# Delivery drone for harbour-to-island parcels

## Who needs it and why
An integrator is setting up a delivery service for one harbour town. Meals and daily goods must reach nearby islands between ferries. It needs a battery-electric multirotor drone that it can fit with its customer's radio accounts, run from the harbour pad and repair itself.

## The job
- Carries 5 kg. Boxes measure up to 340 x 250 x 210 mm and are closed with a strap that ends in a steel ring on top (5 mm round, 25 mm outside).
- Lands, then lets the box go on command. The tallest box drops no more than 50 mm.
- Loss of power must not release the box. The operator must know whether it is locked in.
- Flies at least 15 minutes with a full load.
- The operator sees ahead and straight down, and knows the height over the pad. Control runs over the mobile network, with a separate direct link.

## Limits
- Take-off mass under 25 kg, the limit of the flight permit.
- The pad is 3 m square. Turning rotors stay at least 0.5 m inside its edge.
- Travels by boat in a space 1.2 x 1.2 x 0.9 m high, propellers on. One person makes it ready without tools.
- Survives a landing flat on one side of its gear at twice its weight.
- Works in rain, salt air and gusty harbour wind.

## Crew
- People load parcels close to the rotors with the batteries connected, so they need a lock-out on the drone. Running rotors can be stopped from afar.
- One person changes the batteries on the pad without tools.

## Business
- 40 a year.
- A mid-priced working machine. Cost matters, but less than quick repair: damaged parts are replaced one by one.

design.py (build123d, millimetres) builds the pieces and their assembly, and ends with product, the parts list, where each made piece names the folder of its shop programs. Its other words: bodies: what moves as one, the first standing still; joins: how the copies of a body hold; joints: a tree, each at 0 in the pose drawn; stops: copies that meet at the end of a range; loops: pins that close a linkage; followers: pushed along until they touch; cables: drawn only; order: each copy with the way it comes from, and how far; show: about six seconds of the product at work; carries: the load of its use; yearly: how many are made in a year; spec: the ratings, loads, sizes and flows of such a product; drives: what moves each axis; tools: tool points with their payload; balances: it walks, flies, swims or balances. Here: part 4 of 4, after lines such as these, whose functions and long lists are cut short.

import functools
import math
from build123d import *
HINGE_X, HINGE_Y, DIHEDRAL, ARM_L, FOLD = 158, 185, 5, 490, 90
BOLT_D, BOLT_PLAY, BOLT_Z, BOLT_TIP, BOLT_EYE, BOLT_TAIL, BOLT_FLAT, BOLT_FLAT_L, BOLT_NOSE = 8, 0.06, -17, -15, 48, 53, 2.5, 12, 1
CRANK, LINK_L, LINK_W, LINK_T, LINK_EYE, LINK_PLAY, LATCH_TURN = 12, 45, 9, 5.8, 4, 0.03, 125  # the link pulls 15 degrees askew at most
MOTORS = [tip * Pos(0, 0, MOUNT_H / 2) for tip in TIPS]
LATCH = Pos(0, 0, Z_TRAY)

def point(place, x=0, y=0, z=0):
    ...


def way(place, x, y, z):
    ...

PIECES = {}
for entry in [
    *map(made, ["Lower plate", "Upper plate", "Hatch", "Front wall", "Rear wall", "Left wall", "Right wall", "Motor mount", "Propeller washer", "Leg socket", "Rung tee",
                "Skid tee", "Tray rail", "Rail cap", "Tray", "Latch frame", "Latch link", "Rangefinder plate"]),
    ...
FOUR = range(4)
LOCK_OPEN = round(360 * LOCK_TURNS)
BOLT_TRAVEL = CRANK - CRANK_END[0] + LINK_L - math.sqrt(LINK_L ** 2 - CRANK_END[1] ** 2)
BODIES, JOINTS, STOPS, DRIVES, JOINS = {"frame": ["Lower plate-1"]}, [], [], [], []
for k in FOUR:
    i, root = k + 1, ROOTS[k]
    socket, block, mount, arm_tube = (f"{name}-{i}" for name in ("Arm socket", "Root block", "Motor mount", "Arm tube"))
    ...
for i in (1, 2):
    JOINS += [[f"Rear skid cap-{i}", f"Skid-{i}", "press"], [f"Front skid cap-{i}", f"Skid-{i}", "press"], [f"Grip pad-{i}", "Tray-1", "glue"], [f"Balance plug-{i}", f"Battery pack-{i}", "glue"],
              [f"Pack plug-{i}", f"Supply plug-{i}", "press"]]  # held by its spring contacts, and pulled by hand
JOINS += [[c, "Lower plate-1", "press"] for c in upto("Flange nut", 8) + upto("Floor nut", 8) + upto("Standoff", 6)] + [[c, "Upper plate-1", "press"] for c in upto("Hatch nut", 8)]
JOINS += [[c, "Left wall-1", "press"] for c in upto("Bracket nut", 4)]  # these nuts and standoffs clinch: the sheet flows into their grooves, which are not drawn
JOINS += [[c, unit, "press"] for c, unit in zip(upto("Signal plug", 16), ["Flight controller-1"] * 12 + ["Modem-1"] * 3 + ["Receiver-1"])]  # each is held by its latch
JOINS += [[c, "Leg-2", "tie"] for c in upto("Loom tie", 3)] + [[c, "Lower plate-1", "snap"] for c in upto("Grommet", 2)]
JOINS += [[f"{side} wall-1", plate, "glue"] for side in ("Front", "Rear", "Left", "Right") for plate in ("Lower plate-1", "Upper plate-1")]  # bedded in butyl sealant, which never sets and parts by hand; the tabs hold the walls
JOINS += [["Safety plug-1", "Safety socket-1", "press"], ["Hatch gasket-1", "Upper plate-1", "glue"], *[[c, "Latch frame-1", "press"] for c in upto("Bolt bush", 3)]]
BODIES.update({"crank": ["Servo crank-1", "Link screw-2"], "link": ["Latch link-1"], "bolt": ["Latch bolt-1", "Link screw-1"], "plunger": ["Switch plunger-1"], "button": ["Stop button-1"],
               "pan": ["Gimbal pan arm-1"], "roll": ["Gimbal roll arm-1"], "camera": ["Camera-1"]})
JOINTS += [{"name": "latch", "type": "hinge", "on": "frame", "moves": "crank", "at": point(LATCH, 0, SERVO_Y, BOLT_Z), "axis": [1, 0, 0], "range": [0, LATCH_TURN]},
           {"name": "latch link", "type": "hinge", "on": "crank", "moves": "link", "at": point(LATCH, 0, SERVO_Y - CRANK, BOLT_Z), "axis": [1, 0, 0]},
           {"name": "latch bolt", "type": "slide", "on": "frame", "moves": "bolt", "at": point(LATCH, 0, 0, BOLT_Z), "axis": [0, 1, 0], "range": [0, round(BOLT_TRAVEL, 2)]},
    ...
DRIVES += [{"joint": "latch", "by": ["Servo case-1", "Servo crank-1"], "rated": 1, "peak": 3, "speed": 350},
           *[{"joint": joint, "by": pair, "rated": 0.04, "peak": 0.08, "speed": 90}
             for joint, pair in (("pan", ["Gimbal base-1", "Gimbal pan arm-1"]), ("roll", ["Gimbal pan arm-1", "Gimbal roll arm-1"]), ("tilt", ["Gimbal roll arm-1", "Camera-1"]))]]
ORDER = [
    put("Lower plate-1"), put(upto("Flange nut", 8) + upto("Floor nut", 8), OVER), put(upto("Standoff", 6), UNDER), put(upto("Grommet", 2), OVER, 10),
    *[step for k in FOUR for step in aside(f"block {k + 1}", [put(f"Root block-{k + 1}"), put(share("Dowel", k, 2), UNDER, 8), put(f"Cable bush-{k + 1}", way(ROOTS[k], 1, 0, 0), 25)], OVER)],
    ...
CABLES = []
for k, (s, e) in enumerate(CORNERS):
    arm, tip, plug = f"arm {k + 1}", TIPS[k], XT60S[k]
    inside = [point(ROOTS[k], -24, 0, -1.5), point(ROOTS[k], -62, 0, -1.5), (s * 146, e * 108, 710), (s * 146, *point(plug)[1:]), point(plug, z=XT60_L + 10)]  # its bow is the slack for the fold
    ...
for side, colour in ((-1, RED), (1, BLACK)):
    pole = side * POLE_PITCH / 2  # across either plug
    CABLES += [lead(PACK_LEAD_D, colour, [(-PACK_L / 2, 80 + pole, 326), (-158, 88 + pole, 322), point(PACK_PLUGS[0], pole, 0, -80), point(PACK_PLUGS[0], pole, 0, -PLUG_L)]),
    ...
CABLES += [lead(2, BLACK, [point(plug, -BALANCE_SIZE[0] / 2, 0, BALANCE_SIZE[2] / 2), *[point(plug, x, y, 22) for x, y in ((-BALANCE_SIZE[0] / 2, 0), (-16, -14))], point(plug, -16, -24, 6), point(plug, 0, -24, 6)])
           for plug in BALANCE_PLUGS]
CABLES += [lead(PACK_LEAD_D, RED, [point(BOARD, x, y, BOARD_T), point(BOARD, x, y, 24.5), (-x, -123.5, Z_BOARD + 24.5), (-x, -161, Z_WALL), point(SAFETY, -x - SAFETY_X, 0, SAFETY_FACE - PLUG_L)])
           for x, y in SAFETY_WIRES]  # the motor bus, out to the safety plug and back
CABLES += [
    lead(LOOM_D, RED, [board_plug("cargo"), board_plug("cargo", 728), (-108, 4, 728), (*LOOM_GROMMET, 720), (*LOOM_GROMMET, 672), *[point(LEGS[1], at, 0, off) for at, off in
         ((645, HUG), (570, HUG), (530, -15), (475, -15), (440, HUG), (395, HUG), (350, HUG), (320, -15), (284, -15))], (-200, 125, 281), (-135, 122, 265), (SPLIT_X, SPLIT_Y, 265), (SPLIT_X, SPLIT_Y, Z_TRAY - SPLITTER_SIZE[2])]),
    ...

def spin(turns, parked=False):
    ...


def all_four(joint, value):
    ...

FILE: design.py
product = {
    "name": "Delivery quadcopter",
    "yearly": 40,
    "pieces": PIECES,
    "bodies": BODIES,
    "joins": JOINS,
    "joints": JOINTS,
    "stops": STOPS,
    "loops": [{"between": ["link", "bolt"], "at": point(LATCH, 0, BOLT_EYE, BOLT_Z), "axis": [1, 0, 0]}],
    "followers": [{"joint": "latch switch", "between": ["Switch plunger-1", "Latch bolt-1"], "toward": 1}],
    "drives": DRIVES,
    "tools": [{"on": "Latch bolt-1", "at": point(LATCH, 0, 0, BOLT_Z), "payload_kg": 5}],
    "balances": True,  # in flight, by its rotors; on the ground it stands on its skids
    "cables": CABLES,
    "order": ORDER,
    "carries": [{"on": ["Latch bolt-1"], "newtons": 150}],  # three times the payload
    "show": [{"move": {**spin(2), "tilt": 80, "pan": 40}, "seconds": 1.2, "steady": True},
             {"move": {**spin(4), "latch": LATCH_TURN, "pan": 0, "roll": 15}, "seconds": 1, "steady": True},
             {"move": {**spin(6), "latch": 0, "tilt": 0, "roll": 0}, "seconds": 1, "steady": True},
             {"move": {**spin(7, parked=True), **all_four("lock", LOCK_OPEN)}, "seconds": 1},
             {"move": all_four("fold", FOLD), "seconds": 1.2},
             {"move": all_four("fold", 0), "seconds": 1.2},
             {"move": {**spin(7), **all_four("lock", 0)}, "seconds": 0.6}],
    "spec": {"grams": 13700,
             "volts": 44.4, "size": [1735, None, None],
             "work": [{"drive": "latch", "by": "motor", "out": "latch bolt", "travel": round(BOLT_TRAVEL, 1), "newtons": 42, "rated": 1000}],  # draws the bolt out of the parcel's ring
             "loads": [{"on": f"Motor mount-{k + 1}", "newtons": 90, "way": way(MOTORS[k], 0, 0, 1), "at": point(MOTORS[k])} for k in FOUR]},  # full thrust
}
